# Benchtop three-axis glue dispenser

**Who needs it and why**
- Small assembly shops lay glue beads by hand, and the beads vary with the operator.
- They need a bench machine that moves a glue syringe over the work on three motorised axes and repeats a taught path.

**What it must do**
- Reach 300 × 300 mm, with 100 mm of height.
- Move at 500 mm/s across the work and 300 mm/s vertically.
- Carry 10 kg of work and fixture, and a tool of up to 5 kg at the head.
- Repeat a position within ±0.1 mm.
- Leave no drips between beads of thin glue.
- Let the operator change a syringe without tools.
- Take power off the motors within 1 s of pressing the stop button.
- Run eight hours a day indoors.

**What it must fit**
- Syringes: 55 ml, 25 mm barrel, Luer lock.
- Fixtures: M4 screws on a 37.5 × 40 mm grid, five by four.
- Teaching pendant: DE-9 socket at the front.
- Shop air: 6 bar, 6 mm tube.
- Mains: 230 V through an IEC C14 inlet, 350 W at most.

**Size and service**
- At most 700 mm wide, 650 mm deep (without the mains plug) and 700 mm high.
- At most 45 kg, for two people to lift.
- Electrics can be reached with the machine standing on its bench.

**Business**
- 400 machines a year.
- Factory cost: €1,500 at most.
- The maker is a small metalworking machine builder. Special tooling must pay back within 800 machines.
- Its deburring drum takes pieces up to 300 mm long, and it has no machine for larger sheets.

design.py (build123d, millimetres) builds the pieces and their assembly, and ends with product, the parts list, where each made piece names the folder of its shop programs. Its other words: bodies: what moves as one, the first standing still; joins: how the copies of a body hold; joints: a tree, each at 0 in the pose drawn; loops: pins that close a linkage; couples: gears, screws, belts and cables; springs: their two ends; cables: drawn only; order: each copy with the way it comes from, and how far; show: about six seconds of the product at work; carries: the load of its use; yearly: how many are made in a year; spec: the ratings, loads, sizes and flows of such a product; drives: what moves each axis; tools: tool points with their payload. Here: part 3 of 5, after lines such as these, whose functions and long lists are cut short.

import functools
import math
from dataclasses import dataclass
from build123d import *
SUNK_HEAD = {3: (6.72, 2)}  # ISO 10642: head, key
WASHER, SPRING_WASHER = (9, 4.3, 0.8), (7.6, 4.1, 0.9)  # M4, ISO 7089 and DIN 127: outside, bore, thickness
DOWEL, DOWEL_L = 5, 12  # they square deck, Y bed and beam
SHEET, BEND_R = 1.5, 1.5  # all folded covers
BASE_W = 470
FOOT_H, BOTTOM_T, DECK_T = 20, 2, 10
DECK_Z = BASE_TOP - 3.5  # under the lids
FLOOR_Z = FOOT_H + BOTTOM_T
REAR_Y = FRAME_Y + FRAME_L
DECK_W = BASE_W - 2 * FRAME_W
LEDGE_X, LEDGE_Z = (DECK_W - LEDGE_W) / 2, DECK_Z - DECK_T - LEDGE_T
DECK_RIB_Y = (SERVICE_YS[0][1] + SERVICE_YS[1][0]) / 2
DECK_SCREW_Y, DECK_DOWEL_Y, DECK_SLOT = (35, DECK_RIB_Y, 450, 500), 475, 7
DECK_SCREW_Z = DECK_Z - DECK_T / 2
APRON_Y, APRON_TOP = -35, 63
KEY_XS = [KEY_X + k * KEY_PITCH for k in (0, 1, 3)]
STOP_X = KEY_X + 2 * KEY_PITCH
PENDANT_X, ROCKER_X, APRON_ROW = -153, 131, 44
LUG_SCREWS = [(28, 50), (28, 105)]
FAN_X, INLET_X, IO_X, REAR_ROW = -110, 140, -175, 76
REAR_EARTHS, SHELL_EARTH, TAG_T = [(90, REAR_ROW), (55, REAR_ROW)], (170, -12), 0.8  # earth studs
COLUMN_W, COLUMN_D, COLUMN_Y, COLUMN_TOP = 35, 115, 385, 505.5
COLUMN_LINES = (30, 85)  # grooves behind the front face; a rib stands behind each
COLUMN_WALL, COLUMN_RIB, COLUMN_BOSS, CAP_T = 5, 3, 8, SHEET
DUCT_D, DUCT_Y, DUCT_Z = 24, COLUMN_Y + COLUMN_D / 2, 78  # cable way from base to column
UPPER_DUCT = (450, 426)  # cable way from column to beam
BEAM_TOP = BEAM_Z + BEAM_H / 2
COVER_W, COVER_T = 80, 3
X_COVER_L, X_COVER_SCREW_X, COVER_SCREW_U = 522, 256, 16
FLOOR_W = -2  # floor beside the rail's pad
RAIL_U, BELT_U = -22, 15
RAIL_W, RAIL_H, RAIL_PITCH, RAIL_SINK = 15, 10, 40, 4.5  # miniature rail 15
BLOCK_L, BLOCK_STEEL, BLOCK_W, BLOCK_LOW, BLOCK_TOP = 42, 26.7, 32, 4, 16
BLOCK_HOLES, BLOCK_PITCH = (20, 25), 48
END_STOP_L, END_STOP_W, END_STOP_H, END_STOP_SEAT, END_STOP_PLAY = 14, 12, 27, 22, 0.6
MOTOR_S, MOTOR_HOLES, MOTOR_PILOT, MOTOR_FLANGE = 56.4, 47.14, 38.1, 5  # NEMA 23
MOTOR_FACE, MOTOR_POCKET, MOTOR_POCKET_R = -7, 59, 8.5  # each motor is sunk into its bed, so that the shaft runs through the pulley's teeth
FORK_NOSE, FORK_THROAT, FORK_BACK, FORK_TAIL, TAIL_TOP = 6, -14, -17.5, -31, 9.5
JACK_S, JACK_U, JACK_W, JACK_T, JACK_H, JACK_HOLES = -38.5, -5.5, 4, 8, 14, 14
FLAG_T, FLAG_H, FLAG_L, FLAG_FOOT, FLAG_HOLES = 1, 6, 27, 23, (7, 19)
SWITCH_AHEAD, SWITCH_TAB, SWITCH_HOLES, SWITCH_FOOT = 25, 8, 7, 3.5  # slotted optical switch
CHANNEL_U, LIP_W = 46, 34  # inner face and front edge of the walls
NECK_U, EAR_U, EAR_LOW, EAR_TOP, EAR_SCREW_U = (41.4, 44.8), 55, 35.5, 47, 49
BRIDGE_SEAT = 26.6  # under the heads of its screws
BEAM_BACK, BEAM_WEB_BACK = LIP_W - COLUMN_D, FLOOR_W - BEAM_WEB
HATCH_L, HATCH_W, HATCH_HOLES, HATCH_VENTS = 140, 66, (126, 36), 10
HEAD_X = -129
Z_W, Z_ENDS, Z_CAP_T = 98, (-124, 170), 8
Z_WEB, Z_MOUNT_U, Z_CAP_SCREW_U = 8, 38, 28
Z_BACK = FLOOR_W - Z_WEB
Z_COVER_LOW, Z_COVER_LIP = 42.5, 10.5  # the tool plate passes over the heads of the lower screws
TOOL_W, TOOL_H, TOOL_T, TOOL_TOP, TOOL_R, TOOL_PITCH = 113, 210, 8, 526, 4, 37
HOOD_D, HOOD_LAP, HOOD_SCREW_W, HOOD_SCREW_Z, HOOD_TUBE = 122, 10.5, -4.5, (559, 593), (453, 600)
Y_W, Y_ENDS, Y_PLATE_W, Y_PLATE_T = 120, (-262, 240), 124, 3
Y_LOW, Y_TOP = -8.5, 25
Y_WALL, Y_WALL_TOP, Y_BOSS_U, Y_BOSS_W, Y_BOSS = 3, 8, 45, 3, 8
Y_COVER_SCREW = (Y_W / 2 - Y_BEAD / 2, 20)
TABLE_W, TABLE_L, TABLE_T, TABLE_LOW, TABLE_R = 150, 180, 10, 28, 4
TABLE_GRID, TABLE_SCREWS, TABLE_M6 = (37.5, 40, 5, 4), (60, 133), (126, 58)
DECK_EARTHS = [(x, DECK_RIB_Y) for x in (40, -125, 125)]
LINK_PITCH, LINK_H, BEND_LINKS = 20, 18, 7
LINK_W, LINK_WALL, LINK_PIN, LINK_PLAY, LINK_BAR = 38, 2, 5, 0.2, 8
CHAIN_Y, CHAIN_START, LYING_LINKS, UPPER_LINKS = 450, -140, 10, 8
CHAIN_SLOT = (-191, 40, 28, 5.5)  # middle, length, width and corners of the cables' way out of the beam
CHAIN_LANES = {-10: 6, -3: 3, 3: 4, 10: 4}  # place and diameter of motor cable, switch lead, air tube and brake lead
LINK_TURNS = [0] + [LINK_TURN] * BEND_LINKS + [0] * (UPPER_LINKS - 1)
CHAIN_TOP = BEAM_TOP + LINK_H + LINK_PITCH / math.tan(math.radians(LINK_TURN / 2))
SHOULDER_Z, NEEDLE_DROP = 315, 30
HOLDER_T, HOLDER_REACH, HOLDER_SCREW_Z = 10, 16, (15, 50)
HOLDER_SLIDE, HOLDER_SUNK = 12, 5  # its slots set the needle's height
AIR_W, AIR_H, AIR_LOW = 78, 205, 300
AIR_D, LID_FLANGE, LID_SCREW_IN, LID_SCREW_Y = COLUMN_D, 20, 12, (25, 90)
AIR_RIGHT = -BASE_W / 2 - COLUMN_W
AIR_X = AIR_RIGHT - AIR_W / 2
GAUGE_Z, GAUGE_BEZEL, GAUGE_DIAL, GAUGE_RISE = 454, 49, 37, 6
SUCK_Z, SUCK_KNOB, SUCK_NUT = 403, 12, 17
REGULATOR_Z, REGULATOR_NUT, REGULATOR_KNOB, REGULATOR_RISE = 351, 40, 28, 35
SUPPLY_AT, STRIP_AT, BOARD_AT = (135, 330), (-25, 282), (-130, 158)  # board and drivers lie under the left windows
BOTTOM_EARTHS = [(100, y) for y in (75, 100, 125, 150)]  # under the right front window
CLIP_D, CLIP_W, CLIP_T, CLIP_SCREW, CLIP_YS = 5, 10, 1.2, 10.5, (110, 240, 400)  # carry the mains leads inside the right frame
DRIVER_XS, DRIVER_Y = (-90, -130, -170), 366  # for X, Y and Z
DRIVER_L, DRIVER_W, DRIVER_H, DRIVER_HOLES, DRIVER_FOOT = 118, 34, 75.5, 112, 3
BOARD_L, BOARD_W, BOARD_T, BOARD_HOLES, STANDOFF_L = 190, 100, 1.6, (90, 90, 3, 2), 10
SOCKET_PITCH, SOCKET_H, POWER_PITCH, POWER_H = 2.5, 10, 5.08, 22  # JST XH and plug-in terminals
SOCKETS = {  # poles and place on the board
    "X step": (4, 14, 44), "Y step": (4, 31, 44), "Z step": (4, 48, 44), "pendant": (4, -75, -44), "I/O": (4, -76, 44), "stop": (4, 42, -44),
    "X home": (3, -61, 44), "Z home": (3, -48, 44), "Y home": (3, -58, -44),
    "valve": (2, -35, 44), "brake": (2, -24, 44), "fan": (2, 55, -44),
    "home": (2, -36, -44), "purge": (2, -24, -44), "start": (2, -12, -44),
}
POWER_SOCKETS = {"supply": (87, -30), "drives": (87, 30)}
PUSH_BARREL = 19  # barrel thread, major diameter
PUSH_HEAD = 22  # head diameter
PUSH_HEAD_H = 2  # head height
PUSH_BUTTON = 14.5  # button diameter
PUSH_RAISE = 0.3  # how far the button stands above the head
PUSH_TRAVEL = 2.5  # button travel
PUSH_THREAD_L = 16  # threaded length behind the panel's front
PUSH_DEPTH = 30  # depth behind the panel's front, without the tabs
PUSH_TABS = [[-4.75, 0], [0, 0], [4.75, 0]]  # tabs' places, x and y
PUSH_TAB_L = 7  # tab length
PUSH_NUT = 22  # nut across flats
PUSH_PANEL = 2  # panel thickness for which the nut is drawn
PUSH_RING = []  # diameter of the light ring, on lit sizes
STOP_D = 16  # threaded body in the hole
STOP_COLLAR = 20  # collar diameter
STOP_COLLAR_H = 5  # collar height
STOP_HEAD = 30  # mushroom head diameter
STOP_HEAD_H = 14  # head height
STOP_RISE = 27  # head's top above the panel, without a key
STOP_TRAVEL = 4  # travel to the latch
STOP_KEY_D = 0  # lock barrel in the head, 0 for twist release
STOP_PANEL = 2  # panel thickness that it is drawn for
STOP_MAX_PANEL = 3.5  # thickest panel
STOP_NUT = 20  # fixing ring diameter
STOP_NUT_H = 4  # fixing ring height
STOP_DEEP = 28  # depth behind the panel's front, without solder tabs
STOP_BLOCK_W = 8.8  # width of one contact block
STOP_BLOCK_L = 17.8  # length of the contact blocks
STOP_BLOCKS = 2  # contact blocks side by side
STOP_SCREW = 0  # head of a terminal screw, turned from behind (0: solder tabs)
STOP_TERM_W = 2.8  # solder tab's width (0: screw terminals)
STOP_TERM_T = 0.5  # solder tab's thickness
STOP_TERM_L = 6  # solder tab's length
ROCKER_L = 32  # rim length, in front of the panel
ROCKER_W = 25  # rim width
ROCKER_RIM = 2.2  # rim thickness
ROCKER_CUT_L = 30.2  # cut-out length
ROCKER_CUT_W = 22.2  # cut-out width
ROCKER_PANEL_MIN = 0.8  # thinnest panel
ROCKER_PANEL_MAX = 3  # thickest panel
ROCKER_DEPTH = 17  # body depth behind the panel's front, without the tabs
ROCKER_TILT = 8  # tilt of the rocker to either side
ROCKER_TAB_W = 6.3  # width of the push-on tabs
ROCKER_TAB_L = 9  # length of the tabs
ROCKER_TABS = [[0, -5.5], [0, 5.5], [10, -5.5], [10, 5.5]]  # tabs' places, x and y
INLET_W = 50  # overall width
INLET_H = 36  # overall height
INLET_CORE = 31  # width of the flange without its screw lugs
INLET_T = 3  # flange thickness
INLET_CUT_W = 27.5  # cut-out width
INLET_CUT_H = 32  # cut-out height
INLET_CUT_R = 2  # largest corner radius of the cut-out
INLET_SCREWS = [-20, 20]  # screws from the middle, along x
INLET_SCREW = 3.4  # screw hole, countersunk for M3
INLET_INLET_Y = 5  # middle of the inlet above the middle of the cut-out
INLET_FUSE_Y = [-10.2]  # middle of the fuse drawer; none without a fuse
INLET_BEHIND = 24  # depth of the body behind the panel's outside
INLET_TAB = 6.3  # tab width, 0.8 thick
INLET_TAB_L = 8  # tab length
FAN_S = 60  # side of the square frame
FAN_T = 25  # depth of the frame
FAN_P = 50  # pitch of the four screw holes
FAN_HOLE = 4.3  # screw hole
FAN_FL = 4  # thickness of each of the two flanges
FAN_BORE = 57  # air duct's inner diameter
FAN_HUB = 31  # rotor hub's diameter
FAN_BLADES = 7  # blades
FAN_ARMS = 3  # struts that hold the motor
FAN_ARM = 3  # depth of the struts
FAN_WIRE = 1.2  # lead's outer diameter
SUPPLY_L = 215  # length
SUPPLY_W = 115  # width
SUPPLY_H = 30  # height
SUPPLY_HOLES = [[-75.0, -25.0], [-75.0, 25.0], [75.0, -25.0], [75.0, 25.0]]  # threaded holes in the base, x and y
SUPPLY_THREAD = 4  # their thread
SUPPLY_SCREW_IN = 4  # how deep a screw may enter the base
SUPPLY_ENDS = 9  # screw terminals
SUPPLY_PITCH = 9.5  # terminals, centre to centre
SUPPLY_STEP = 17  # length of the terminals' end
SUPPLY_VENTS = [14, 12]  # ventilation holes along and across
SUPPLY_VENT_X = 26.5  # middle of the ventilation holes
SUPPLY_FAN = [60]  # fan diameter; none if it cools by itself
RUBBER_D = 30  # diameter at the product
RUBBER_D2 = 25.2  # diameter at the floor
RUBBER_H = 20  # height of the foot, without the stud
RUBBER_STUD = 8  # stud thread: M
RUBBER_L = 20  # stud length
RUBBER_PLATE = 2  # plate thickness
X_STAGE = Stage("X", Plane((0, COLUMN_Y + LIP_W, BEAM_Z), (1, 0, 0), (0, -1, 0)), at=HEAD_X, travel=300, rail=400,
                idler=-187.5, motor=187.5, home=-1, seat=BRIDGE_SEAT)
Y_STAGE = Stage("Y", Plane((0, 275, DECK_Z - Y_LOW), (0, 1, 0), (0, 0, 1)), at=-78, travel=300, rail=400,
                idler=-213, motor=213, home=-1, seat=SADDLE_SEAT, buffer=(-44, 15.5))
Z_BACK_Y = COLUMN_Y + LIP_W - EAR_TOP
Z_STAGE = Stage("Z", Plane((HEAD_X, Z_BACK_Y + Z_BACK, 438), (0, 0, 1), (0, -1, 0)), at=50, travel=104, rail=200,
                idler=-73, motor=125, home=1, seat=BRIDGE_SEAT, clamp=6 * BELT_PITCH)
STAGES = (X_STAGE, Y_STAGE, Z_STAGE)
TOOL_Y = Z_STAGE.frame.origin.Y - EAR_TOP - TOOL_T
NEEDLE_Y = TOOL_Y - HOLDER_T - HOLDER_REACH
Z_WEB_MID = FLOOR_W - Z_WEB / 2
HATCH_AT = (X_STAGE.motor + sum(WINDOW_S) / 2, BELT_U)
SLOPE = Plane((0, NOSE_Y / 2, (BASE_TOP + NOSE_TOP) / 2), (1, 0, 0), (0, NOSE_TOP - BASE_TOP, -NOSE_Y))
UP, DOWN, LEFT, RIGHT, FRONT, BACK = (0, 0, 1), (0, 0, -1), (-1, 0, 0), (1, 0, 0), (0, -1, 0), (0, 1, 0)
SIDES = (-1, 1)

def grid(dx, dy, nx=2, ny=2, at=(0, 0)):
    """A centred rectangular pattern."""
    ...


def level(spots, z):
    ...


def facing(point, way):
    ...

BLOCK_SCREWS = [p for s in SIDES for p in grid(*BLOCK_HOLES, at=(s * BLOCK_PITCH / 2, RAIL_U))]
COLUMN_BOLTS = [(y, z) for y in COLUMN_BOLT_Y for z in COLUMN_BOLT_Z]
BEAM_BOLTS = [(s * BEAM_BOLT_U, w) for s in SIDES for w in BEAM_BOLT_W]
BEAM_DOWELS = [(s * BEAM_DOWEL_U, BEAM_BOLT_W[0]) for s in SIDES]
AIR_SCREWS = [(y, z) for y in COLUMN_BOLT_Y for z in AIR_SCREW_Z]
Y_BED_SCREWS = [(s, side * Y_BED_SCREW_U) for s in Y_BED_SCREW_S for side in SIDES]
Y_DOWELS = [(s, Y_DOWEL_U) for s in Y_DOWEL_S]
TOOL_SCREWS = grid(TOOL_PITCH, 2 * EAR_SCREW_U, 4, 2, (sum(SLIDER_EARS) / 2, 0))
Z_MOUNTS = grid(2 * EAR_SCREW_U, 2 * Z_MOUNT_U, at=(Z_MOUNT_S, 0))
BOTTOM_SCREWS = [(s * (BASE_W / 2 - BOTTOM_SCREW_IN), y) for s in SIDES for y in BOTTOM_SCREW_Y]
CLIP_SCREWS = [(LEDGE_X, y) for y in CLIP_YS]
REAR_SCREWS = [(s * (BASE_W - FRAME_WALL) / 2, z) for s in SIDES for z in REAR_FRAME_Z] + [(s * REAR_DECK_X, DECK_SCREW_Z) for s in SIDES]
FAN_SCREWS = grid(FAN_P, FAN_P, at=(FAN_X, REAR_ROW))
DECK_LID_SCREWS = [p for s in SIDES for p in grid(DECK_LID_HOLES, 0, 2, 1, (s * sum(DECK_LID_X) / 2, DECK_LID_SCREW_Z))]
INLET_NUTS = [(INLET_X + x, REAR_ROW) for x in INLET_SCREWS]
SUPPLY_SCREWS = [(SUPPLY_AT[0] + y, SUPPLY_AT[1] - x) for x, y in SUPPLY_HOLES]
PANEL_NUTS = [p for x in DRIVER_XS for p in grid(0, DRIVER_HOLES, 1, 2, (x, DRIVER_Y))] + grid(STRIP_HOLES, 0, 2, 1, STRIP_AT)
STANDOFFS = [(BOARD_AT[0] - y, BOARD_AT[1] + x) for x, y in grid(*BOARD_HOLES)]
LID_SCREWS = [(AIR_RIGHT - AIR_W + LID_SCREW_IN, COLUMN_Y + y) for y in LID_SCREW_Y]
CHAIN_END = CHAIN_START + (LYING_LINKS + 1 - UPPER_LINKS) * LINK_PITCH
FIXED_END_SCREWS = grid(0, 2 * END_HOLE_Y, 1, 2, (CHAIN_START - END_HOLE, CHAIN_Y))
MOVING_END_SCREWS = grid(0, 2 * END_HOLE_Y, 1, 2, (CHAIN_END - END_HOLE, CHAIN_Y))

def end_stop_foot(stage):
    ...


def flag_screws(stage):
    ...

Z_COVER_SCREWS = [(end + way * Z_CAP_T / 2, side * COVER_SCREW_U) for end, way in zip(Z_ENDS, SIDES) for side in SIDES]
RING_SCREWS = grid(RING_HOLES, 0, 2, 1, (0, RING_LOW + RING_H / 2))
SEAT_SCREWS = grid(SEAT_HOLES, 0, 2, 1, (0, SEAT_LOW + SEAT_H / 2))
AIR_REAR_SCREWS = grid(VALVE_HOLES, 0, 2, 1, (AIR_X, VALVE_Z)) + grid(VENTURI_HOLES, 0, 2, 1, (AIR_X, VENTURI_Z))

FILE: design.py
def make_push_body():
    with BuildPart() as body:
        with Locations((0, 0, PUSH_HEAD_H / 2)):
            Cylinder(PUSH_HEAD / 2, PUSH_HEAD_H)
        chamfer(body.edges().sort_by(Axis.Z)[-1], 0.8)
        with Locations((0, 0, -PUSH_THREAD_L / 2)):
            Cylinder(PUSH_BARREL / 2, PUSH_THREAD_L)
        with Locations((0, 0, -PUSH_DEPTH / 2)):
            Cylinder(PUSH_BARREL / 2 - 1, PUSH_DEPTH)  # plastic switch block
        with Locations(*[(x, y, -PUSH_DEPTH - PUSH_TAB_L / 2) for x, y in PUSH_TABS]):
            Box(0.5, 2.2 if PUSH_BARREL < 14 else 2.8, PUSH_TAB_L)
        with Locations(*[Location((x, y, -PUSH_DEPTH - PUSH_TAB_L + 2), (0, 90, 0)) for x, y in PUSH_TABS]):
            Cylinder(0.6, 1, mode=Mode.SUBTRACT)
        for ring in PUSH_RING:  # light ring round the button
            with Locations((0, 0, PUSH_HEAD_H)):
                Cylinder(ring / 2, 0.5, mode=Mode.SUBTRACT)
        with Locations((0, 0, PUSH_HEAD_H - 2.6 - PUSH_TRAVEL)):
            Cylinder(PUSH_BUTTON / 2 + 0.1, 9, align=(Align.CENTER, Align.CENTER, Align.MIN), mode=Mode.SUBTRACT)
    return body.part


def make_push_button():
    with BuildPart() as button:
        with Locations((0, 0, PUSH_HEAD_H - 2.5)):
            Cylinder(PUSH_BUTTON / 2, 2.5 + PUSH_RAISE, align=(Align.CENTER, Align.CENTER, Align.MIN))
        fillet(button.edges().sort_by(Axis.Z)[-1], 0.25)
    return button.part


def make_push_nut():
    with BuildPart() as nut:
        with BuildSketch(Plane.XY.offset(-PUSH_PANEL)):
            RegularPolygon(PUSH_NUT / 2, 6, major_radius=False)
            Circle(PUSH_BARREL / 2 + 0.04, mode=Mode.SUBTRACT)
        extrude(amount=-3)
    return nut.part


def make_stop_body():
    with BuildPart() as body:
        Cylinder(STOP_COLLAR / 2, STOP_COLLAR_H, align=(Align.CENTER, Align.CENTER, Align.MIN))
        fillet(body.edges().group_by(Axis.Z)[-1], 1.2)
        Cylinder(STOP_D / 2, STOP_MAX_PANEL + STOP_NUT_H + 2, rotation=(180, 0, 0), align=(Align.CENTER, Align.CENTER, Align.MIN))
        with Locations((0, 0, STOP_COLLAR_H)):
            Cylinder(0.41 * STOP_D + 0.15, 2 * STOP_TRAVEL + 2, mode=Mode.SUBTRACT)  # the head's stem slides here
    return body.part


def make_stop_head():
    with BuildPart() as head:
        with Locations((0, 0, STOP_RISE - STOP_HEAD_H / 2)):
            Cylinder(STOP_HEAD / 2, STOP_HEAD_H)
        fillet(head.edges().group_by(Axis.Z)[-1], 0.5 * STOP_HEAD_H)
        fillet(head.edges().group_by(Axis.Z)[0], 1.5)
        with Locations((0, 0, STOP_COLLAR_H - 0.8)):
            Cylinder(0.41 * STOP_D, STOP_RISE - STOP_COLLAR_H - 2, align=(Align.CENTER, Align.CENTER, Align.MIN))
        if STOP_KEY_D:
            with Locations((0, 0, STOP_RISE - 1)):
                Cylinder(STOP_KEY_D / 2, 5, align=(Align.CENTER, Align.CENTER, Align.MIN))
            with Locations((0, 0, STOP_RISE + 4)):
                Box(2, 0.55 * STOP_KEY_D, 6, mode=Mode.SUBTRACT)  # keyway
        else:
            with BuildSketch(Plane.XY.offset(STOP_RISE)):  # arrows that show the way to turn
                for a in (0, 120, 240):
                    SlotArc(CenterArc((0, 0), 0.19 * STOP_HEAD, a, 60), 0.035 * STOP_HEAD)
                    with Locations(Location((0.19 * STOP_HEAD * math.cos(math.radians(a)), 0.19 * STOP_HEAD * math.sin(math.radians(a)), 0), (0, 0, a + 30))):
                        RegularPolygon(0.07 * STOP_HEAD, 3)
            extrude(amount=-0.7, mode=Mode.SUBTRACT)
    return head.part


def make_stop_nut():
    with BuildPart() as nut:
        with Locations((0, 0, -STOP_PANEL - STOP_NUT_H / 2)):
            Cylinder(STOP_NUT / 2, STOP_NUT_H)
            with PolarLocations(STOP_NUT / 2, 12):
                Cylinder(0.05 * STOP_NUT, STOP_NUT_H, mode=Mode.SUBTRACT)
            Cylinder(STOP_D / 2, STOP_NUT_H, mode=Mode.SUBTRACT)
    return nut.part


def make_stop_contacts():
    top = -STOP_MAX_PANEL - STOP_NUT_H - 2
    with BuildPart() as contacts:
        with Locations((0, 0, top - 3)):
            Box(STOP_COLLAR, STOP_COLLAR, 6)  # coupling on the body's end
        fillet(contacts.edges().filter_by(Axis.Z), 2)
        with Locations((0, 0, (top - 6 - STOP_DEEP) / 2)):
            with GridLocations(STOP_BLOCK_W, 0, STOP_BLOCKS, 1):
                Box(STOP_BLOCK_W - 0.3, STOP_BLOCK_L, STOP_DEEP + top - 6)
        if STOP_SCREW:
            with GridLocations(STOP_BLOCK_W, STOP_BLOCK_L, STOP_BLOCKS, 2):
                with Locations((0, 0, 8 - STOP_DEEP)):
                    Box(4.5, 12, 4.5, mode=Mode.SUBTRACT)  # the wire goes in at the block's end
            with GridLocations(STOP_BLOCK_W, STOP_BLOCK_L - 10, STOP_BLOCKS, 2):
                with Locations((0, 0, -STOP_DEEP)):
                    Cylinder(STOP_SCREW / 2 + 0.5, 6, mode=Mode.SUBTRACT)
                with Locations((0, 0, 2.2 - STOP_DEEP)):
                    Cylinder(STOP_SCREW / 2, 2.4)  # terminal screw, sunk
                with Locations((0, 0, 1 - STOP_DEEP)):
                    Box(STOP_SCREW, 1, 1.6, mode=Mode.SUBTRACT)
        else:
            with Locations((0, 0, -STOP_DEEP - STOP_TERM_L / 2)):
                with GridLocations(STOP_BLOCK_W, STOP_BLOCK_L - 1.6 * STOP_TERM_W, STOP_BLOCKS, 2):
                    Box(STOP_TERM_W, STOP_TERM_T, STOP_TERM_L)
    return contacts.part


def make_rocker_housing():
    with BuildPart() as housing:
        with Locations((0, 0, ROCKER_RIM / 2)):
            Box(ROCKER_L, ROCKER_W, ROCKER_RIM)
        fillet(housing.edges().filter_by(Axis.Z), 1)
        chamfer(housing.faces().sort_by(Axis.Z)[-1].edges(), 0.5)
        with Locations((0, 0, -ROCKER_DEPTH / 2)):
            Box(ROCKER_CUT_L - 0.3, ROCKER_CUT_W - 0.3, ROCKER_DEPTH)
        with BuildSketch(Plane.XZ):  # snap wedges at both ends; their slopes take every panel thickness
            end = ROCKER_CUT_L / 2
            Polygon((end - 0.2, -ROCKER_PANEL_MIN), (end + 0.1, -ROCKER_PANEL_MIN), (end + 0.6, -ROCKER_PANEL_MAX), (end - 0.2, -ROCKER_DEPTH * 0.65), align=None)
            mirror(about=Plane.YZ)
        extrude(amount=ROCKER_CUT_W * 0.22, both=True)
        with Locations((0, 0, -2.5 - ROCKER_L / 10)):  # well for the rocker
            Box(ROCKER_CUT_L - 2.3, ROCKER_CUT_W - 1.7, ROCKER_L, align=(Align.CENTER, Align.CENTER, Align.MIN), mode=Mode.SUBTRACT)
        with Locations(Location((0, 0, ROCKER_RIM / 2), (90, 0, 0))):
            Cylinder(0.65, ROCKER_CUT_W - 0.8, mode=Mode.SUBTRACT)  # the rocker's pivots snap in here
        with Locations(*[(x, y, -ROCKER_DEPTH - ROCKER_TAB_L / 2) for x, y in ROCKER_TABS]):
            Box(0.8, ROCKER_TAB_W, ROCKER_TAB_L)
        with Locations(*[Location((x, y, -ROCKER_DEPTH - ROCKER_TAB_L * 0.6), (0, 90, 0)) for x, y in ROCKER_TABS]):
            Cylinder(ROCKER_TAB_W / 7, 2, mode=Mode.SUBTRACT)
    return housing.part


def make_rocker_rocker():
    r, slope = ROCKER_CUT_L / 2 - 1.3, math.tan(math.radians(ROCKER_TILT))
    top = ROCKER_RIM / 2 + 0.3  # height of the V's bottom above the pivot
    with BuildPart() as level:
        with BuildSketch(Plane.XZ):
            Circle(r)
            Polygon((0, top), (r, top + r * slope), (r, -2), (-r, -2), (-r, top + r * slope), align=None, mode=Mode.INTERSECT)
        extrude(amount=ROCKER_CUT_W / 2 - 1, both=True)
        with Locations(Location((0, 0, 0), (90, 0, 0))):
            Cylinder(0.6, ROCKER_CUT_W - 0.9)
        with BuildSketch(Plane(Location((0.55 * r, 0, top + 0.55 * r * slope), (0, -ROCKER_TILT, 0)))):
            Rectangle(r * 0.4, 0.6)  # I: on
        extrude(amount=-0.2, mode=Mode.SUBTRACT)
        with BuildSketch(Plane(Location((-0.55 * r, 0, top + 0.55 * r * slope), (0, ROCKER_TILT, 0)))):
            Circle(r * 0.2)  # O: off
            Circle(r * 0.2 - 0.5, mode=Mode.SUBTRACT)
        extrude(amount=-0.2, mode=Mode.SUBTRACT)
    with BuildPart() as rocker:
        with Locations(Location((0, 0, ROCKER_RIM / 2), (0, -ROCKER_TILT, 0))):
            add(level.part)
    return rocker.part


def make_inlet_inlet():
    floor = INLET_T - 16.5  # the pins stand on it
    with BuildPart() as inlet:
        with BuildSketch():
            RectangleRounded(INLET_CORE, INLET_H, 2)
            for x in INLET_SCREWS:
                with Locations((x, 0)):
                    Circle(INLET_W / 2 - abs(x))
            make_hull()
        extrude(amount=INLET_T)
        with BuildSketch():
            RectangleRounded(INLET_CUT_W - 0.4, INLET_CUT_H - 0.4, INLET_CUT_R + 0.3)
        extrude(amount=-INLET_BEHIND)
        with BuildSketch(Plane.XY.offset(INLET_T)):
            with Locations((0, INLET_INLET_Y)):
                Polygon((-12.3, -8.3), (12.3, -8.3), (12.3, 3.3), (7.3, 8.3), (-7.3, 8.3), (-12.3, 3.3), align=None)
        extrude(amount=-16.5, mode=Mode.SUBTRACT)
        with Locations((-7, INLET_INLET_Y - 2, floor - 0.5), (7, INLET_INLET_Y - 2, floor - 0.5), (0, INLET_INLET_Y + 2, floor - 0.5)):
            Box(2, 4, 15.5, align=(Align.CENTER, Align.CENTER, Align.MIN))
        with Locations((-7, INLET_INLET_Y - 2, -INLET_BEHIND), (7, INLET_INLET_Y - 2, -INLET_BEHIND), (0, INLET_INLET_Y + 2, -INLET_BEHIND)):
            Box(0.8, INLET_TAB, 2 * INLET_TAB_L)
        for x in INLET_SCREWS:
            with Locations((x, 0, INLET_T)):
                CounterSinkHole(INLET_SCREW / 2, SUNK_HEAD[3][0] / 2, counter_sink_angle=90)
        for y in INLET_FUSE_Y:
            with BuildSketch(Plane.XY.offset(INLET_T)):
                with Locations((0, y)):
                    Rectangle(24, 8)
                    Rectangle(23, 7, mode=Mode.SUBTRACT)
                with Locations((0, y + 3)):
                    Rectangle(7, 2)  # notch to pull the drawer out
            extrude(amount=-1.5, mode=Mode.SUBTRACT)
    return inlet.part


def make_fan_frame():
    with BuildPart() as frame:
        with BuildSketch(Plane.XY, Plane.XY.offset(FAN_T - FAN_FL)):
            RectangleRounded(FAN_S, FAN_S, (FAN_S - FAN_P) * 0.42)
        extrude(amount=FAN_FL)
        with Locations((0, 0, FAN_T / 2)):
            Cylinder(FAN_S / 2 - 0.2, FAN_T)
            Cylinder(FAN_BORE / 2, FAN_T, mode=Mode.SUBTRACT)
        with Locations((0, 0, FAN_ARM / 2)):
            Cylinder(FAN_HUB / 2, FAN_ARM)  # motor's base, with the circuit board inside
        reach = (FAN_BORE + 1 - FAN_HUB) / 2 + 1
        for k in range(FAN_ARMS):
            with Locations(Location((0, 0, 0), (0, 0, 360 / FAN_ARMS * k - 90)) * Location((FAN_HUB / 2 - 1 + reach / 2, 0, FAN_ARM / 2))):
                Box(reach, 2 * FAN_WIRE + 1.4, FAN_ARM)
        with Locations(*[(x, y, FAN_T / 2) for x in (-FAN_P / 2, FAN_P / 2) for y in (-FAN_P / 2, FAN_P / 2)]):
            Cylinder(FAN_HOLE / 2, FAN_T, mode=Mode.SUBTRACT)
        with Locations((0, -FAN_HUB / 2 + 1 - FAN_S / 2, FAN_WIRE / 2)):
            Box(2 * FAN_WIRE + 0.1, FAN_S, FAN_WIRE + 0.1, mode=Mode.SUBTRACT)  # the leads' channel, out through the flange
    return frame.part


def make_fan_rotor():
    low, high = FAN_ARM + 0.4, FAN_T - 0.5
    tall, tip = high - low - 0.8, FAN_BORE / 2 - 0.012 * FAN_S - 0.1
    with BuildPart() as blade:
        for r, lean in ((FAN_HUB / 2 - 0.6, 48), (tip + 2, 28)):
            c, s = math.cos(math.radians(lean)), math.sin(math.radians(lean))
            half = tall / s / 2 * 0.94
            with BuildSketch(Plane((r, 0, (low + high) / 2), (0, c, s), (1, 0, 0))):
                with BuildLine():
                    ThreePointArc((-half, 0), (0, half * 0.14 + 0.5 + FAN_S / 150), (half, 0))
                    ThreePointArc((half, 0), (0, half * 0.14), (-half, 0))
                make_face()
        loft()
        with Locations((0, 0, (low + high) / 2)):
            Cylinder(tip, high - low, mode=Mode.INTERSECT)
    with BuildPart() as rotor:
        with Locations((0, 0, (low + high) / 2)):
            Cylinder(FAN_HUB / 2, high - low)
        fillet(rotor.edges().group_by(Axis.Z)[-1], FAN_HUB * 0.04)
        for k in range(FAN_BLADES):
            add(blade.part.rotate(Axis.Z, 360 / FAN_BLADES * k))
    return rotor.part

def make_supply_supply():
    edge = SUPPLY_L / 2 - SUPPLY_STEP  # the cover ends here, the terminals begin
    side = -SUPPLY_W / 2 + 3 + SUPPLY_ENDS * SUPPLY_PITCH / 2  # middle of the terminals
    low = Align.CENTER, Align.CENTER, Align.MIN
    with BuildPart() as supply:
        with Locations((-SUPPLY_STEP / 2, 0, 0)):
            Box(SUPPLY_L - SUPPLY_STEP, SUPPLY_W, SUPPLY_H, align=low)
        Box(SUPPLY_L, SUPPLY_W, 1.5, align=low)
        with Locations((edge + SUPPLY_STEP / 2 - 1, side, 0)):
            Box(SUPPLY_STEP - 2, SUPPLY_ENDS * SUPPLY_PITCH + 1.5, SUPPLY_H - 13, align=low)
        with Locations(*[(edge + SUPPLY_STEP / 2 - 1, side + (k - SUPPLY_ENDS / 2) * SUPPLY_PITCH, 0) for k in range(SUPPLY_ENDS + 1)]):
            Box(SUPPLY_STEP - 2, 1.5, SUPPLY_H - 5, align=low)
        with Locations(*[(edge + SUPPLY_STEP / 2, side + (k + 0.5 - SUPPLY_ENDS / 2) * SUPPLY_PITCH, SUPPLY_H - 13) for k in range(SUPPLY_ENDS)]):
            Cylinder(SUPPLY_PITCH * 0.35, 2.5, align=low)  # terminal screws
        with Locations(*[(edge + SUPPLY_STEP / 2, side + (k + 0.5 - SUPPLY_ENDS / 2) * SUPPLY_PITCH, SUPPLY_H - 10.5) for k in range(SUPPLY_ENDS)]):
            Box(SUPPLY_PITCH * 0.6, 1, 1.6, mode=Mode.SUBTRACT)
        with Locations(Location((edge, SUPPLY_W / 2 - 5, SUPPLY_H / 2), (0, 90, 0))):
            Cylinder(2.5, 4, align=low)  # trims the output voltage
        with Locations((SUPPLY_VENT_X, 0, SUPPLY_H)):
            with GridLocations(8, 8, *SUPPLY_VENTS):
                Cylinder(2.5, 2, mode=Mode.SUBTRACT)
        for fan in SUPPLY_FAN:
            with BuildSketch(Plane.XY.offset(SUPPLY_H)):
                with Locations((-SUPPLY_L / 2 + fan / 2 + 8, 0)):
                    for r in (1, 0.78, 0.56):
                        Circle(r * fan / 2)
                        Circle(r * fan / 2 - 4, mode=Mode.SUBTRACT)
                    Rectangle(fan, 3, mode=Mode.SUBTRACT)
                    Rectangle(3, fan, mode=Mode.SUBTRACT)
            extrude(amount=-1, mode=Mode.SUBTRACT)
        with Locations(*[(x, y, 0) for x, y in SUPPLY_HOLES]):
            Cylinder(SUPPLY_THREAD / 2, SUPPLY_SCREW_IN, align=low, mode=Mode.SUBTRACT)
    return supply.part


def make_supply_terminal_cover():
    edge = SUPPLY_L / 2 - SUPPLY_STEP
    with BuildPart() as cover:
        with Locations((edge + 0.3, -SUPPLY_W / 2 + 3 + SUPPLY_ENDS * SUPPLY_PITCH / 2, SUPPLY_H - 0.5)):
            Box(SUPPLY_STEP - 0.3, SUPPLY_ENDS * SUPPLY_PITCH + 1.5, 1.2, align=(Align.MIN, Align.CENTER, Align.MAX))
        with Locations((SUPPLY_L / 2, -SUPPLY_W / 2 + 3 + SUPPLY_ENDS * SUPPLY_PITCH / 2, SUPPLY_H - 0.5)):
            Box(1.2, SUPPLY_ENDS * SUPPLY_PITCH + 1.5, 7, align=(Align.MAX, Align.CENTER, Align.MAX))
    return cover.part


def make_rubber_stud():
    with BuildPart() as stud:
        with Locations((0, 0, RUBBER_L / 2)):
            Cylinder(RUBBER_STUD / 2, RUBBER_L)
        chamfer(stud.edges().group_by(Axis.Z)[-1], RUBBER_STUD * 0.1)
        with Locations((0, 0, -RUBBER_PLATE / 2)):
            Cylinder(RUBBER_D / 2 - 1, RUBBER_PLATE)
    return stud.part


def make_rubber_foot():
    with BuildPart() as foot:
        with Locations((0, 0, -RUBBER_H / 2)):
            Cone(RUBBER_D2 / 2, RUBBER_D / 2, RUBBER_H)
        fillet(foot.edges().group_by(Axis.Z)[0], 0.06 * RUBBER_D)
        with Locations((0, 0, -RUBBER_PLATE / 2)):
            Cylinder(RUBBER_D / 2 - 1, RUBBER_PLATE, mode=Mode.SUBTRACT)  # rubber reaches round the plate's edge
    return foot.part


# ---------------------------------------------------------------- places, screws and order of assembly

def panel(x, y, z, way=FRONT):
    """The frame of a part in an upright panel that faces that way."""
    return Plane((x, y, z), (-way[1], 0, 0), way).location


def chain_places():
    """Each link's place, from the fixed end to the moving end link."""
    places = [Location((CHAIN_START, CHAIN_Y, BEAM_TOP + LINK_H / 2))]
    for turn in [0] * (LYING_LINKS - 1) + LINK_TURNS + [0]:
        places.append(places[-1] * Location((LINK_PITCH, 0, 0), (0, -turn, 0)))
    return places


LINKS = chain_places()
KEYS = [SLOPE.location * Location((x, 0, 0)) for x in KEY_XS]
STOP_AT = SLOPE.location * Location((STOP_X, 0, 0))
DSUBS = [panel(PENDANT_X, APRON_Y, APRON_ROW), panel(IO_X, REAR_Y + SHEET, REAR_ROW, BACK)]
GAUGE_AT, SUCK_AT, REGULATOR_AT = (panel(AIR_X, COLUMN_Y, z) for z in (GAUGE_Z, SUCK_Z, REGULATOR_Z))
AIR_BACK = COLUMN_Y + AIR_D - SHEET
SYRINGE = Location((HEAD_X, NEEDLE_Y, SHOULDER_Z))
COUPLER_AT, COUPLER_WAY = Vector(HEAD_X - 54, TOOL_Y - 19, 431), Vector(3, -2, -2).normalized()
COLUMN_XS = [side * (BASE_W + COLUMN_W) / 2 for side in SIDES]
BOARD_TOP = FOOT_H + STANDOFF_L + BOARD_T
BOARD = Location((*BOARD_AT, BOARD_TOP), (0, 0, 90))
CLIP_SEAT = LEDGE_Z - 2 * CLIP_T
# Each earth point takes one lead, and is masked when its piece is coated; x is the way that its tag points
EARTH_STUDS = {  # pressed into a sheet, so that nothing outside can undo them
    **{name: (panel(x, REAR_Y, z) * Rot(0, 0, turn), "Rear panel-1", SHEET) for name, (x, z), turn in zip(("inlet", "rear"), REAR_EARTHS, (45, -90))},
    "shell": (Location((*SHELL_EARTH, FOOT_H + SHEET), (0, 0, 90)), "Front shell-1", SHEET),
    **{name: (Location((*at, FLOOR_Z), (0, 0, turn)), "Bottom panel-1", BOTTOM_T)
       for name, at, turn in zip(("to shell", "to deck", "to rear", "to supply"), BOTTOM_EARTHS, (-45, 180, 180, 45))},
}
EARTHS = {
    **{name: place for name, (place, _, _) in EARTH_STUDS.items()},
    **{name: Location((*at, DECK_Z - DECK_T), (180, 0, turn)) for name, at, turn in zip(("deck", "to left", "to right"), DECK_EARTHS, (90, 180, 0))},
    **{name: Location((side * LEDGE_X, DECK_RIB_Y, LEDGE_Z), (180, 0, 90 + 90 * side)) for name, side in zip(("left", "right"), SIDES)},
}
EARTH_TOPS = [place * Location((0, 0, TAG_T + SPRING_WASHER[2])) for place in EARTHS.values()]
DOWELS = [  # each locating dowel, and the piece that it is pressed into
    *[(Location((side * LEDGE_X, DECK_DOWEL_Y, LEDGE_Z)), frame) for side, frame in zip(SIDES, ("Left frame-1", "Right frame-1"))],
    *[(Y_STAGE.place(s, u, Y_LOW - DOWEL_L / 2), "Deck-1") for s, u in Y_DOWELS],
    *[(facing(X_STAGE.point(side * (BASE_W / 2 + COLUMN_WALL), u, w), (-side, 0, 0)), "Beam-1") for side in SIDES for u, w in BEAM_DOWELS],
]
CLINCH_NUTS = [
    *[(facing((x, y, AIR_LOW + z), way), "Air box lid-1") for z, way in ((2 * SHEET, UP), (AIR_H - 2 * SHEET, DOWN)) for x, y in LID_SCREWS],
    *[(facing((x, y, FOOT_H), DOWN), "Bottom panel-1") for x, y in PANEL_NUTS],
    *[(facing((x, REAR_Y, z), FRONT), "Rear panel-1") for x, z in DECK_LID_SCREWS + INLET_NUTS],
]

SCREWS = {}  # (head, size, length): the place of each copy
BODIES = {"frame": []}


def copies(name, *numbers):
    return [f"{name}-{n}" for n in numbers]


def put(names, way=None, travel=40, body="frame", **how):
    """A step of the assembly; the copies join that body."""
    names = [names] if isinstance(names, str) else names
    BODIES.setdefault(body, []).extend(n for n in names if n[0] != "@")
    return {"put": names, **({"from": list(way), "travel": travel} if way is not None else {}), **how}


def screw(head, size, length, points, way, body="frame"):
    """A step that drives screws whose heads bear at these points and look that way."""
    places = SCREWS.setdefault((head, size, length), [])
    first = len(places) + 1
    places.extend(facing(p, way) for p in points)
    return put(copies(f"{head} screw M{size}x{length}", *range(first, len(places) + 1)), way, length + 2, body)


def group(name, steps, way, travel=60):
    return [{"group": name, "steps": steps}, put("@" + name, way, travel)]


def clinch_step(sheet, way):
    return put([f"Clinch nut-{n}" for n, (_, host) in enumerate(CLINCH_NUTS, 1) if host == sheet], way)


def earth_steps(*names):
    """Tag and spring washer: under a nut on a stud, or else under a screw in a tapped hole."""
    steps = []
    for name in names:
        n, out = list(EARTHS).index(name) + 1, Plane(EARTHS[name]).z_dir
        stack = [put(f"Earth tag-{n}", out, 12), put(f"Spring washer M4-{n}", out, 12)]
        if name in EARTH_STUDS:
            steps += [put(f"Earth stud-{n}", -out, 15), *stack, put(f"Nut M4-{n}", out, 12)]
        else:
            steps += [*stack, screw("Button", 4, 6 if name in ("left", "right") else 10, [EARTH_TOPS[n - 1].position], out)]
    return steps


def stage_steps(stage, fixed, moving, rail, motor, carriage, tooth_jaw):
    """Guide, drive and carriage of one axis, on a bed that is already there."""
    n = STAGES.index(stage) + 1
    pair = (2 * n - 1, 2 * n)
    rotor, idler = f"{stage.name} rotor", f"{stage.name} idler"
    along, across, up = stage.way(1, 0, 0), stage.way(0, 1, 0), stage.way(0, 0, 1)
    deep, into_deck = stage.seat == BRIDGE_SEAT, 5 * (stage is Y_STAGE)
    blocks = copies("Ball block", *pair) if rail.startswith("Long") else copies("Z ball block", 1, 2)

    def spots(points, w, shift=0):
        return [stage.point(s + shift, u, w) for s, u in points]

    hub = Plane(stage.wheel(stage.motor))
    BODIES.update({rotor: [f"{motor} rotor-1"], idler: [f"Idler-{n}"]})
    BODIES[fixed] += [f"{motor}-1", f"Idler hub-{n}"]
    return [
        put(rail, up, body=fixed),
        screw("Cap", 3, 10, spots(stage.rail_holes(), RAIL_H - RAIL_SINK), up, fixed),
        *[put(name, body=moving, path=[list(along * (stage.rail / 2 + BLOCK_L / 2 + 1 - stage.at - side * BLOCK_PITCH / 2)), list(up * 50)]) for name, side in zip(blocks, SIDES)],
        put(copies("End stop", *pair), up, body=fixed),
        screw("Cap", 5, 30 + into_deck, spots(stage.end_stops(), end_stop_foot(stage) + END_STOP_SEAT), up, fixed),
        put(f"Home switch-{n}", up, body=fixed),
        screw("Cap", 3, 8, spots(stage.switch_holes(), SWITCH_FOOT), up, fixed),
        *group(f"{stage.name} drive", [
            {"put": [f"{motor}-1", f"{motor} rotor-1"]},
            put(f"Pulley-{n}", up, body=rotor),
            *[put(f"Set screw-{k}", way, 10, rotor) for k, way in zip(pair, (hub.x_dir, hub.y_dir))]], -up, 120),
        screw("Cap", 4, 10, spots(stage.motor_holes(), MOTOR_FACE - MOTOR_FLANGE), -up, fixed),
        # The belt is spliced on the bench, with the carriage on its back; it is hung on the pulley before the fork drops into its pocket
        *group(f"{stage.name} carriage with belt", [
            put(carriage, body=moving),
            put(tooth_jaw, -up, body=moving),
            screw("Cap", 3, 10, spots(stage.jaw_holes(), stage.seat, stage.at), up, moving),
            *[put([f"Buffer stud-{k}", f"Buffer-{k}"], along * side, 15, moving) for k, side in zip(pair, SIDES)],
            put(f"Flag-{n}", along * stage.home, body=moving),
            screw("Button", 3, 6, [stage.point(s + stage.at + stage.home * FLAG_T, u, w) for s, u, w in flag_screws(stage)], along * stage.home, moving),
            put(f"{stage.name} belt-1", body=fixed, in_place="threaded"),
            put(f"Back jaw-{n}", -up, body=moving),
            put(copies("Clamp screw", *pair), -across, 10, moving),
            {"put": [f"Idler-{n}", f"Idler hub-{n}"], "from": list(along), "travel": 15},
            put(f"Idler fork-{n}", -along, 30, fixed),
            put(f"Idler pin-{n}", -up, body=fixed)], up),
        screw("Cap", 3, 14 if deep else 6, spots(BLOCK_SCREWS, stage.seat, stage.at), up, moving),
        put(f"Jack block-{n}", up, body=fixed),
        screw("Cap", 3, 20, spots(stage.jack_holes(), FLOOR_W + JACK_H), up, fixed),
        screw("Hex", 4, 20, [stage.point(stage.idler + JACK_S - JACK_T / 2, BELT_U + JACK_U, JACK_W)], -along, fixed),  # a spanner reaches it with the cover off
        put(f"Washer M4-{n}", up, body=fixed),
        screw("Cap", 4, 20 + into_deck, spots(stage.lock_hole(), TAIL_TOP + WASHER[2]), up, fixed),
    ]


def base_steps():
    y = Y_STAGE
    steps = [put("Deck-1")]
    for n, side, frame in zip((1, 2), SIDES, ("Left frame", "Right frame")):
        steps += [{"group": f"{frame} with dowel", "steps": [put(f"{frame}-1"), put(f"Locating dowel-{n}", UP)]},
                  put(f"@{frame} with dowel", path=[[0, 0, -DECK_T], [side * 40, 0, 0]]),
                  screw("Cap", 4, 35, [(side * (BASE_W / 2 - 4.5), at, DECK_SCREW_Z) for at in DECK_SCREW_Y], (side, 0, 0))]
    steps += [
        *earth_steps("deck", "to left", "to right", "left", "right"),
        put(copies("P-clip", 1, 2, 3), DOWN), put(copies("Washer M4", 4, 5, 6), DOWN), screw("Button", 4, 8, level(CLIP_SCREWS, CLIP_SEAT - WASHER[2]), DOWN),
        put(copies("Locating dowel", 3, 4), UP), put("Y bed-1", UP), screw("Cap", 4, 16, [y.point(s, u, FLOOR_W) for s, u in Y_BED_SCREWS], UP),
        *stage_steps(y, "frame", "table", "Long rail-2", "Y motor", "Saddle-1", "Saddle jaw-1"),
    ]
    faces = [(end + side * Y_PLATE_T, (0, side, 0)) for end, side in zip(Y_ENDS, SIDES)]
    for n, (s, way) in enumerate(faces, 1):
        steps += [put(f"Y end plate-{n}", way), screw("Button", 4, 12, [y.point(s, side * Y_BOSS_U, Y_BOSS_W) for side in SIDES], way)]
    return steps + [
        put("Y cover-1", UP),
        *[screw("Button", 3, 10, [y.point(s, side * Y_COVER_SCREW[0], Y_COVER_SCREW[1]) for side in SIDES], way) for s, way in faces],
        put("Table-1", UP, body="table"),
        screw("Cap", 5, 12, [y.point(y.at + s, u, TABLE_LOW + TABLE_T - 5.5) for s, u in grid(*TABLE_SCREWS)], UP, "table"),
    ]


def gantry_steps():
    x = X_STAGE

    def column(name, side, *pair):
        out = (side, 0, 0)
        return [put(copies("Column dowel", *pair), out),
                *group(f"{name} with grommets", [put(f"{name}-1"), put(copies("Duct grommet", *pair), (-side, 0, 0), 20)], out),
                screw("Cap", 6, 16, [(side * (BASE_W / 2 + COLUMN_WALL), y, z) for y, z in COLUMN_BOLTS], out)]

    def beam_bolts(side):
        return screw("Cap", 6, 16, [x.point(side * (BASE_W / 2 + COLUMN_WALL), u, w) for u, w in BEAM_BOLTS], (side, 0, 0))

    return [
        *column("Left column", -1, 1, 2),
        *group("beam with drive", [put("Beam-1"), put(copies("Locating dowel", 5, 6), LEFT), put(copies("Locating dowel", 7, 8), RIGHT),
                                   *stage_steps(x, "frame", "head", "Long rail-1", "X motor", "X carriage-1", "Carriage jaw-1")], RIGHT),
        beam_bolts(-1), *column("Right column", 1, 3, 4), beam_bolts(1),
        put("Beam hatch-1", BACK), screw("Button", 3, 6, [x.point(s, u, BEAM_BACK - SHEET) for s, u in grid(*HATCH_HOLES, at=HATCH_AT)], BACK),
        put(copies("Column cap", 1, 2), UP), screw("Button", 3, 8, [(at, COLUMN_Y + y, COLUMN_TOP) for at in COLUMN_XS for y in COLUMN_LINES], UP),
        put(copies("Column cap", 3, 4), DOWN), screw("Button", 3, 8, [(at, COLUMN_Y + y, FLOOR_Z) for at in COLUMN_XS for y in COLUMN_LINES], DOWN),
        put(copies("Column grommet", 1, 2), LEFT, 15),
        put("X cover-1", FRONT), screw("Button", 3, 8, [x.point(s, u, LIP_W + COVER_T) for s, u in grid(2 * X_COVER_SCREW_X, 2 * COVER_SCREW_U)], FRONT),
    ]


def head_steps():
    z = Z_STAGE
    steps = [
        put(copies("Head dowel", 1, 2), FRONT, body="head"),
        put("Z body-1", FRONT, body="head"), screw("Cap", 5, 16, [z.point(s, u, FLOOR_W) for s, u in Z_MOUNTS], FRONT, "head"),
        put("Spring post-1", FRONT, body="head"),
        *stage_steps(z, "head", "slide", "Short rail-1", "Z motor", "Z slider-1", "Carriage jaw-2"),
        put("Balance spring-1", body="head", path=[[0, -6, 0], [0, 0, 220]]),
    ]
    next(s for s in steps if s.get("group") == "Z carriage with belt")["steps"].append(put("Spring post-2", BACK, body="slide"))
    for n, (end, side) in enumerate(zip(Z_ENDS, SIDES), 1):
        steps += [put(f"Z cap-{n}", (0, 0, side), body="head"),
                  screw("Button", 4, 16, [z.point(end + side * Z_CAP_T, s * Z_CAP_SCREW_U, Z_WEB_MID) for s in SIDES], (0, 0, side), "head")]
    return steps + [
        put("Z cover-1", FRONT, body="head"), screw("Button", 3, 8, [z.point(s, u, Z_COVER_LOW + SHEET) for s, u in Z_COVER_SCREWS], FRONT, "head"),
        *group("hood with end link", [
            put("Motor hood-1", body="head"), put("Hood grommet-1", LEFT, 10, "head"), put("Moving end link-1", body="head", path=[[0, 0, -1], [40, 0, 0]]),
            screw("Button", 3, 8, level(MOVING_END_SCREWS, CHAIN_TOP - LINK_WALL), DOWN, "head"),  # their round heads face the cables
            put(copies("Lock nut M3", 1, 2), UP, 20, "head"),
            put("Chain grip-2", DOWN, 90, "head")], UP, 100),
        *[screw("Button", 3, 6, [(HEAD_X + side * (Z_W / 2 + SHEET), Z_BACK_Y + Z_BACK - HOOD_SCREW_W, at) for at in HOOD_SCREW_Z], (side, 0, 0), "head") for side in SIDES],
        *[put(f"Chain link-{n}", body=f"link {n}" if n > LYING_LINKS else "frame", in_place="opened") for n in range(1, len(LINKS))],
        put("Tool plate-1", FRONT, body="slide"),
        screw("Cap", 5, 12, [z.point(z.at + s, u, EAR_TOP + TOOL_T - 5) for s, u in TOOL_SCREWS], FRONT, "slide"),
    ]


def air_steps():
    def from_inside(depth):
        return [[0, depth, 0], [-AIR_W, 0, 0]]

    BODIES.update({"regulator knob": ["Regulator knob-1"], "suck-back knob": ["Suck-back knob-1"]})
    return [
        put("Air box-1", LEFT), screw("Button", 4, 8, [(AIR_RIGHT - SHEET, y, z) for y, z in AIR_SCREWS], LEFT),
        {"group": "regulator with tee", "steps": [{"put": ["Regulator-1", "Regulator knob-1"]}, put("Supply tee-1", BACK, 10)]},
        put("@regulator with tee", path=from_inside(38)), put("Regulator nut-1", FRONT),
        {"put": ["Suck-back valve-1", "Suck-back knob-1"], "path": from_inside(22)}, put("Panel nut-1", FRONT),
        put(["Gauge case-1", "Gauge dial-1", "Gauge pointer-1", "Gauge window-1"], FRONT, 50), put("Gauge nut-1", path=from_inside(42)),
        # The inlet union is pushed up onto its tube, and valve and venturi go in already joined by theirs
        put(["Air inlet-1", "Valve socket-1"], DOWN), *[put(f"Panel nut-{n}", path=[[0, 0, 17], [-AIR_W, 0, 0]]) for n in (2, 3)], put("Valve plug-1", DOWN),
        put(["Solenoid valve-1", "Venturi-1"], LEFT, AIR_W), screw("Button", 3, 8, [(x, COLUMN_Y + AIR_D, z) for x, z in AIR_REAR_SCREWS], BACK),
        *group("lid with nuts", [put("Air box lid-1"), put(copies("Clinch nut", 1, 2), UP, 10), put(copies("Clinch nut", 3, 4), DOWN, 10)], LEFT),
        screw("Button", 3, 6, level(LID_SCREWS, AIR_LOW), DOWN), screw("Button", 3, 6, level(LID_SCREWS, AIR_LOW + AIR_H), UP),
    ]


BOARD_SOCKETS = [f"Socket {poles}-pole-{n + 1}" for poles in (2, 3, 4) for n in range(sum(s[0] == poles for s in SOCKETS.values()))] + copies("Power socket", 1, 2)


def panel_steps():
    out = SLOPE.z_dir
    BODIES.update({"stop head": ["Stop head-1"], "rocker": ["Rocker-1"], "fan rotor": ["Fan rotor-1"], **{f"key {n}": [f"Button cap-{n}"] for n in (1, 2, 3)}})
    return [
        *group("electrics", [
            put("Bottom panel-1"), clinch_step("Bottom panel-1", DOWN), put(copies("Standoff", *range(1, 1 + len(STANDOFFS))), DOWN),
            *earth_steps("to shell", "to deck", "to rear", "to supply"),
            put(["Power supply-1", "Terminal cover-1"], UP), screw("Button", 4, 5, level(SUPPLY_SCREWS, FOOT_H), DOWN),  # short, to stay clear of the supply's board
            put(copies("Stepper driver", 1, 2, 3) + ["Terminal strip-1"], UP), screw("Cap", 3, 8, level(PANEL_NUTS, FLOOR_Z + DRIVER_FOOT), UP),
            *group("board with sockets", [put("Controller board-1"), put(BOARD_SOCKETS, UP)], UP), screw("Cap", 3, 6, level(STANDOFFS, BOARD_TOP), UP)], DOWN, 120),
        screw("Button", 4, 10, level(BOTTOM_SCREWS, FOOT_H), DOWN),
        *[put([f"Foot stud-{n}", f"Foot-{n}"], DOWN) for n in (1, 2, 3, 4)],
        *group("front", [
            put("Front shell-1"), put(copies("Shell lug", 1, 2), BACK, 70), put("Shell cheek-1", LEFT), put("Shell cheek-2", RIGHT),
            *[{"put": [f"Button body-{n}", f"Button cap-{n}"], "from": list(out), "travel": 45} for n in (1, 2, 3)], put(copies("Button nut", 1, 2, 3), -out),
            {"put": ["Stop body-1", "Stop head-1"], "from": list(out), "travel": 45}, put("Stop nut-1", -out), put("Stop contacts-1", -out, 30),
            {"put": ["Rocker housing-1", "Rocker-1"], "from": list(FRONT), "travel": 35},
            put(["D-sub shell-1", "D-sub insert-1"], BACK), put(copies("Jack post", 1, 2), FRONT),
            *earth_steps("shell")], FRONT),
        *[screw("Cap", 4, 10, [(side * (BASE_W / 2 - 4.5), y, z) for y, z in LUG_SCREWS], (side, 0, 0)) for side in SIDES],
        *group("rear", [
            put("Rear panel-1"), clinch_step("Rear panel-1", FRONT),
            put("Mains inlet-1", BACK), screw("Countersunk", 3, 8, [(x, REAR_Y + SHEET + INLET_T, z) for x, z in INLET_NUTS], BACK),
            put(["D-sub shell-2", "D-sub insert-2"], FRONT), put(copies("Jack post", 3, 4), BACK),
            {"put": ["Fan frame-1", "Fan rotor-1"], "from": list(FRONT), "travel": 30},
            put(copies("Lock nut M4", 1, 2), LEFT, 12), put(copies("Lock nut M4", 3, 4), RIGHT, 12),
            screw("Button", 4, 12, [(x, REAR_Y + SHEET, z) for x, z in FAN_SCREWS], BACK),
            *earth_steps("inlet", "rear")], BACK),
        screw("Button", 4, 10, [(x, REAR_Y + SHEET, z) for x, z in REAR_SCREWS], BACK),
    ]


def lid_steps():
    """The base is closed last, when all its plugs and earth leads have been joined through the deck's windows."""
    return [put(copies("Deck lid", 1, 2), BACK, REAR_Y), screw("Button", 3, 6, [(x, REAR_Y + 2 * SHEET, z) for x, z in DECK_LID_SCREWS], BACK)]


def syringe_steps():
    return [
        *group("holder", [
            put("Holder plate-1", body="slide"), put(["Clamp ring-1", "Nose seat-1"], FRONT, body="slide"),
            screw("Cap", 3, 12, [(HEAD_X + x, TOOL_Y - 4, SHOULDER_Z + z) for x, z in RING_SCREWS + SEAT_SCREWS], BACK, "slide")], FRONT),
        screw("Cap", 4, 12, [(HEAD_X, TOOL_Y - HOLDER_T + HOLDER_SUNK, SHOULDER_Z + z) for z in HOLDER_SCREW_Z], FRONT, "slide"),
        put("Barrel-1", UP, 100, "slide"), put("Thumb screw-1", LEFT, 15, "slide"), put("Piston-1", UP, 80, "slide"), put("Needle-1", DOWN, 20, "slide"),
        {"group": "adapter with seal", "steps": [put("Adapter-1", body="slide"), put("O-ring-1", DOWN, 15, "slide")]},
        put("@adapter with seal", UP, 30, turn={"at": list(SYRINGE.position), "axis": list(UP), "angle": 90}),
        put("Tube coupler-1", FRONT, body="slide"),
    ]


ORDER = [
    *base_steps(), *panel_steps(), *gantry_steps(),
    put("Fixed end link-1", UP), screw("Button", 3, 6, level(FIXED_END_SCREWS, BEAM_TOP + LINK_WALL), UP), put("Chain grip-1", UP),
    *head_steps(), *air_steps(), *lid_steps(), *syringe_steps(),
]


# ---------------------------------------------------------------- cables and tubes

def run(d, *corners, body="frame"):
    """Points along straight runs, with bends of a little over three diameters between them."""
    points = [Vector(*p) for p in corners]
    ways = [(b - a).normalized() for a, b in zip(points, points[1:])]
    out = [(points[0], ways[0])]
    for corner, before, after in zip(points[1:], ways, ways[1:]):
        back = 3.2 * d * math.tan(math.radians(before.get_angle(after)) / 2)
        out += [(corner - before * back, before), (corner + after * back, after)]
    return [[body, list(p), list(way)] for p, way in out + [(points[-1], ways[-1])]]


def cable(d, *corners, finish="black rubber", then=()):
    return {"d": d, "finish": finish, "through": run(d, *corners) + list(then)}


def on_board(x, y):
    return BOARD * Location((x, y, 0))


def plug(name, rise):
    """Out of a plug on the board, and up to that height."""
    (x, y), high = (POWER_SOCKETS[name], POWER_H) if name in POWER_SOCKETS else (SOCKETS[name][1:], SOCKET_H)
    return [on_board(x, y).position + (0, 0, z) for z in (high, rise - BOARD_TOP)]


def driver_plug(k, which, rise):
    return [(DRIVER_XS[k], DRIVER_Y + {"signal": -31, "supply": 10, "motor": 31}[which], z) for z in (FLOOR_Z + DRIVER_H, rise)]


def supply_terminal(k, ahead):
    """Out of the supply's terminal k: live, neutral, earth, three minus, three plus."""
    x = SUPPLY_AT[0] - SUPPLY_W / 2 + 3 + (SUPPLY_ENDS - k - 0.5) * SUPPLY_PITCH
    return [(x, SUPPLY_AT[1] - SUPPLY_L / 2 + 2 - gap, FLOOR_Z + 16) for gap in (0, ahead)]


def climb(side, lane, z, start=190):
    """From the base through a column into the beam; lane and z are the cable's place in the two ducts."""
    x = side * (BASE_W / 2 + COLUMN_W - COLUMN_WALL - 10)
    return [(side * start, DUCT_Y + lane, DUCT_Z + z), (x - side * z, DUCT_Y + lane, DUCT_Z + z), (x - side * z, UPPER_DUCT[0] + lane, UPPER_DUCT[1] - z)]


def up_left_column(name, lane, z):
    """From a plug on the board, along the left frame and up its column."""
    points, x = plug(name, DUCT_Z + z), DECK_W / 2 - lane
    return [*points, (-x, points[1].Y, DUCT_Z + z), *climb(-1, lane, z, x)]


def into_chain(lane, duct_lane, z):
    """From the upper duct, through the slot in the beam's top, to the fixed end link."""
    x, y = CHAIN_SLOT[0] + 2 + z, CHAIN_Y + lane
    return [(x, UPPER_DUCT[0] + duct_lane, UPPER_DUCT[1] - z), (x, y, BEAM_TOP + LINK_H / 2), (CHAIN_START, y, BEAM_TOP + LINK_H / 2)]


def along_chain(lane, *corners):
    """Through every moving link, and on through these corners in the hood."""
    links = [(f"link {n}", Plane(place)) for n, place in enumerate(LINKS[:-1], 1) if n > LYING_LINKS]
    way = [[body, list(p.from_local_coords((LINK_PITCH / 2, lane, 0))), list(p.x_dir)] for body, p in links]
    return way + run(CHAIN_LANES[lane], (CHAIN_END - LINK_PITCH / 2, CHAIN_Y + lane, CHAIN_TOP - LINK_H / 2), *corners, body="head")
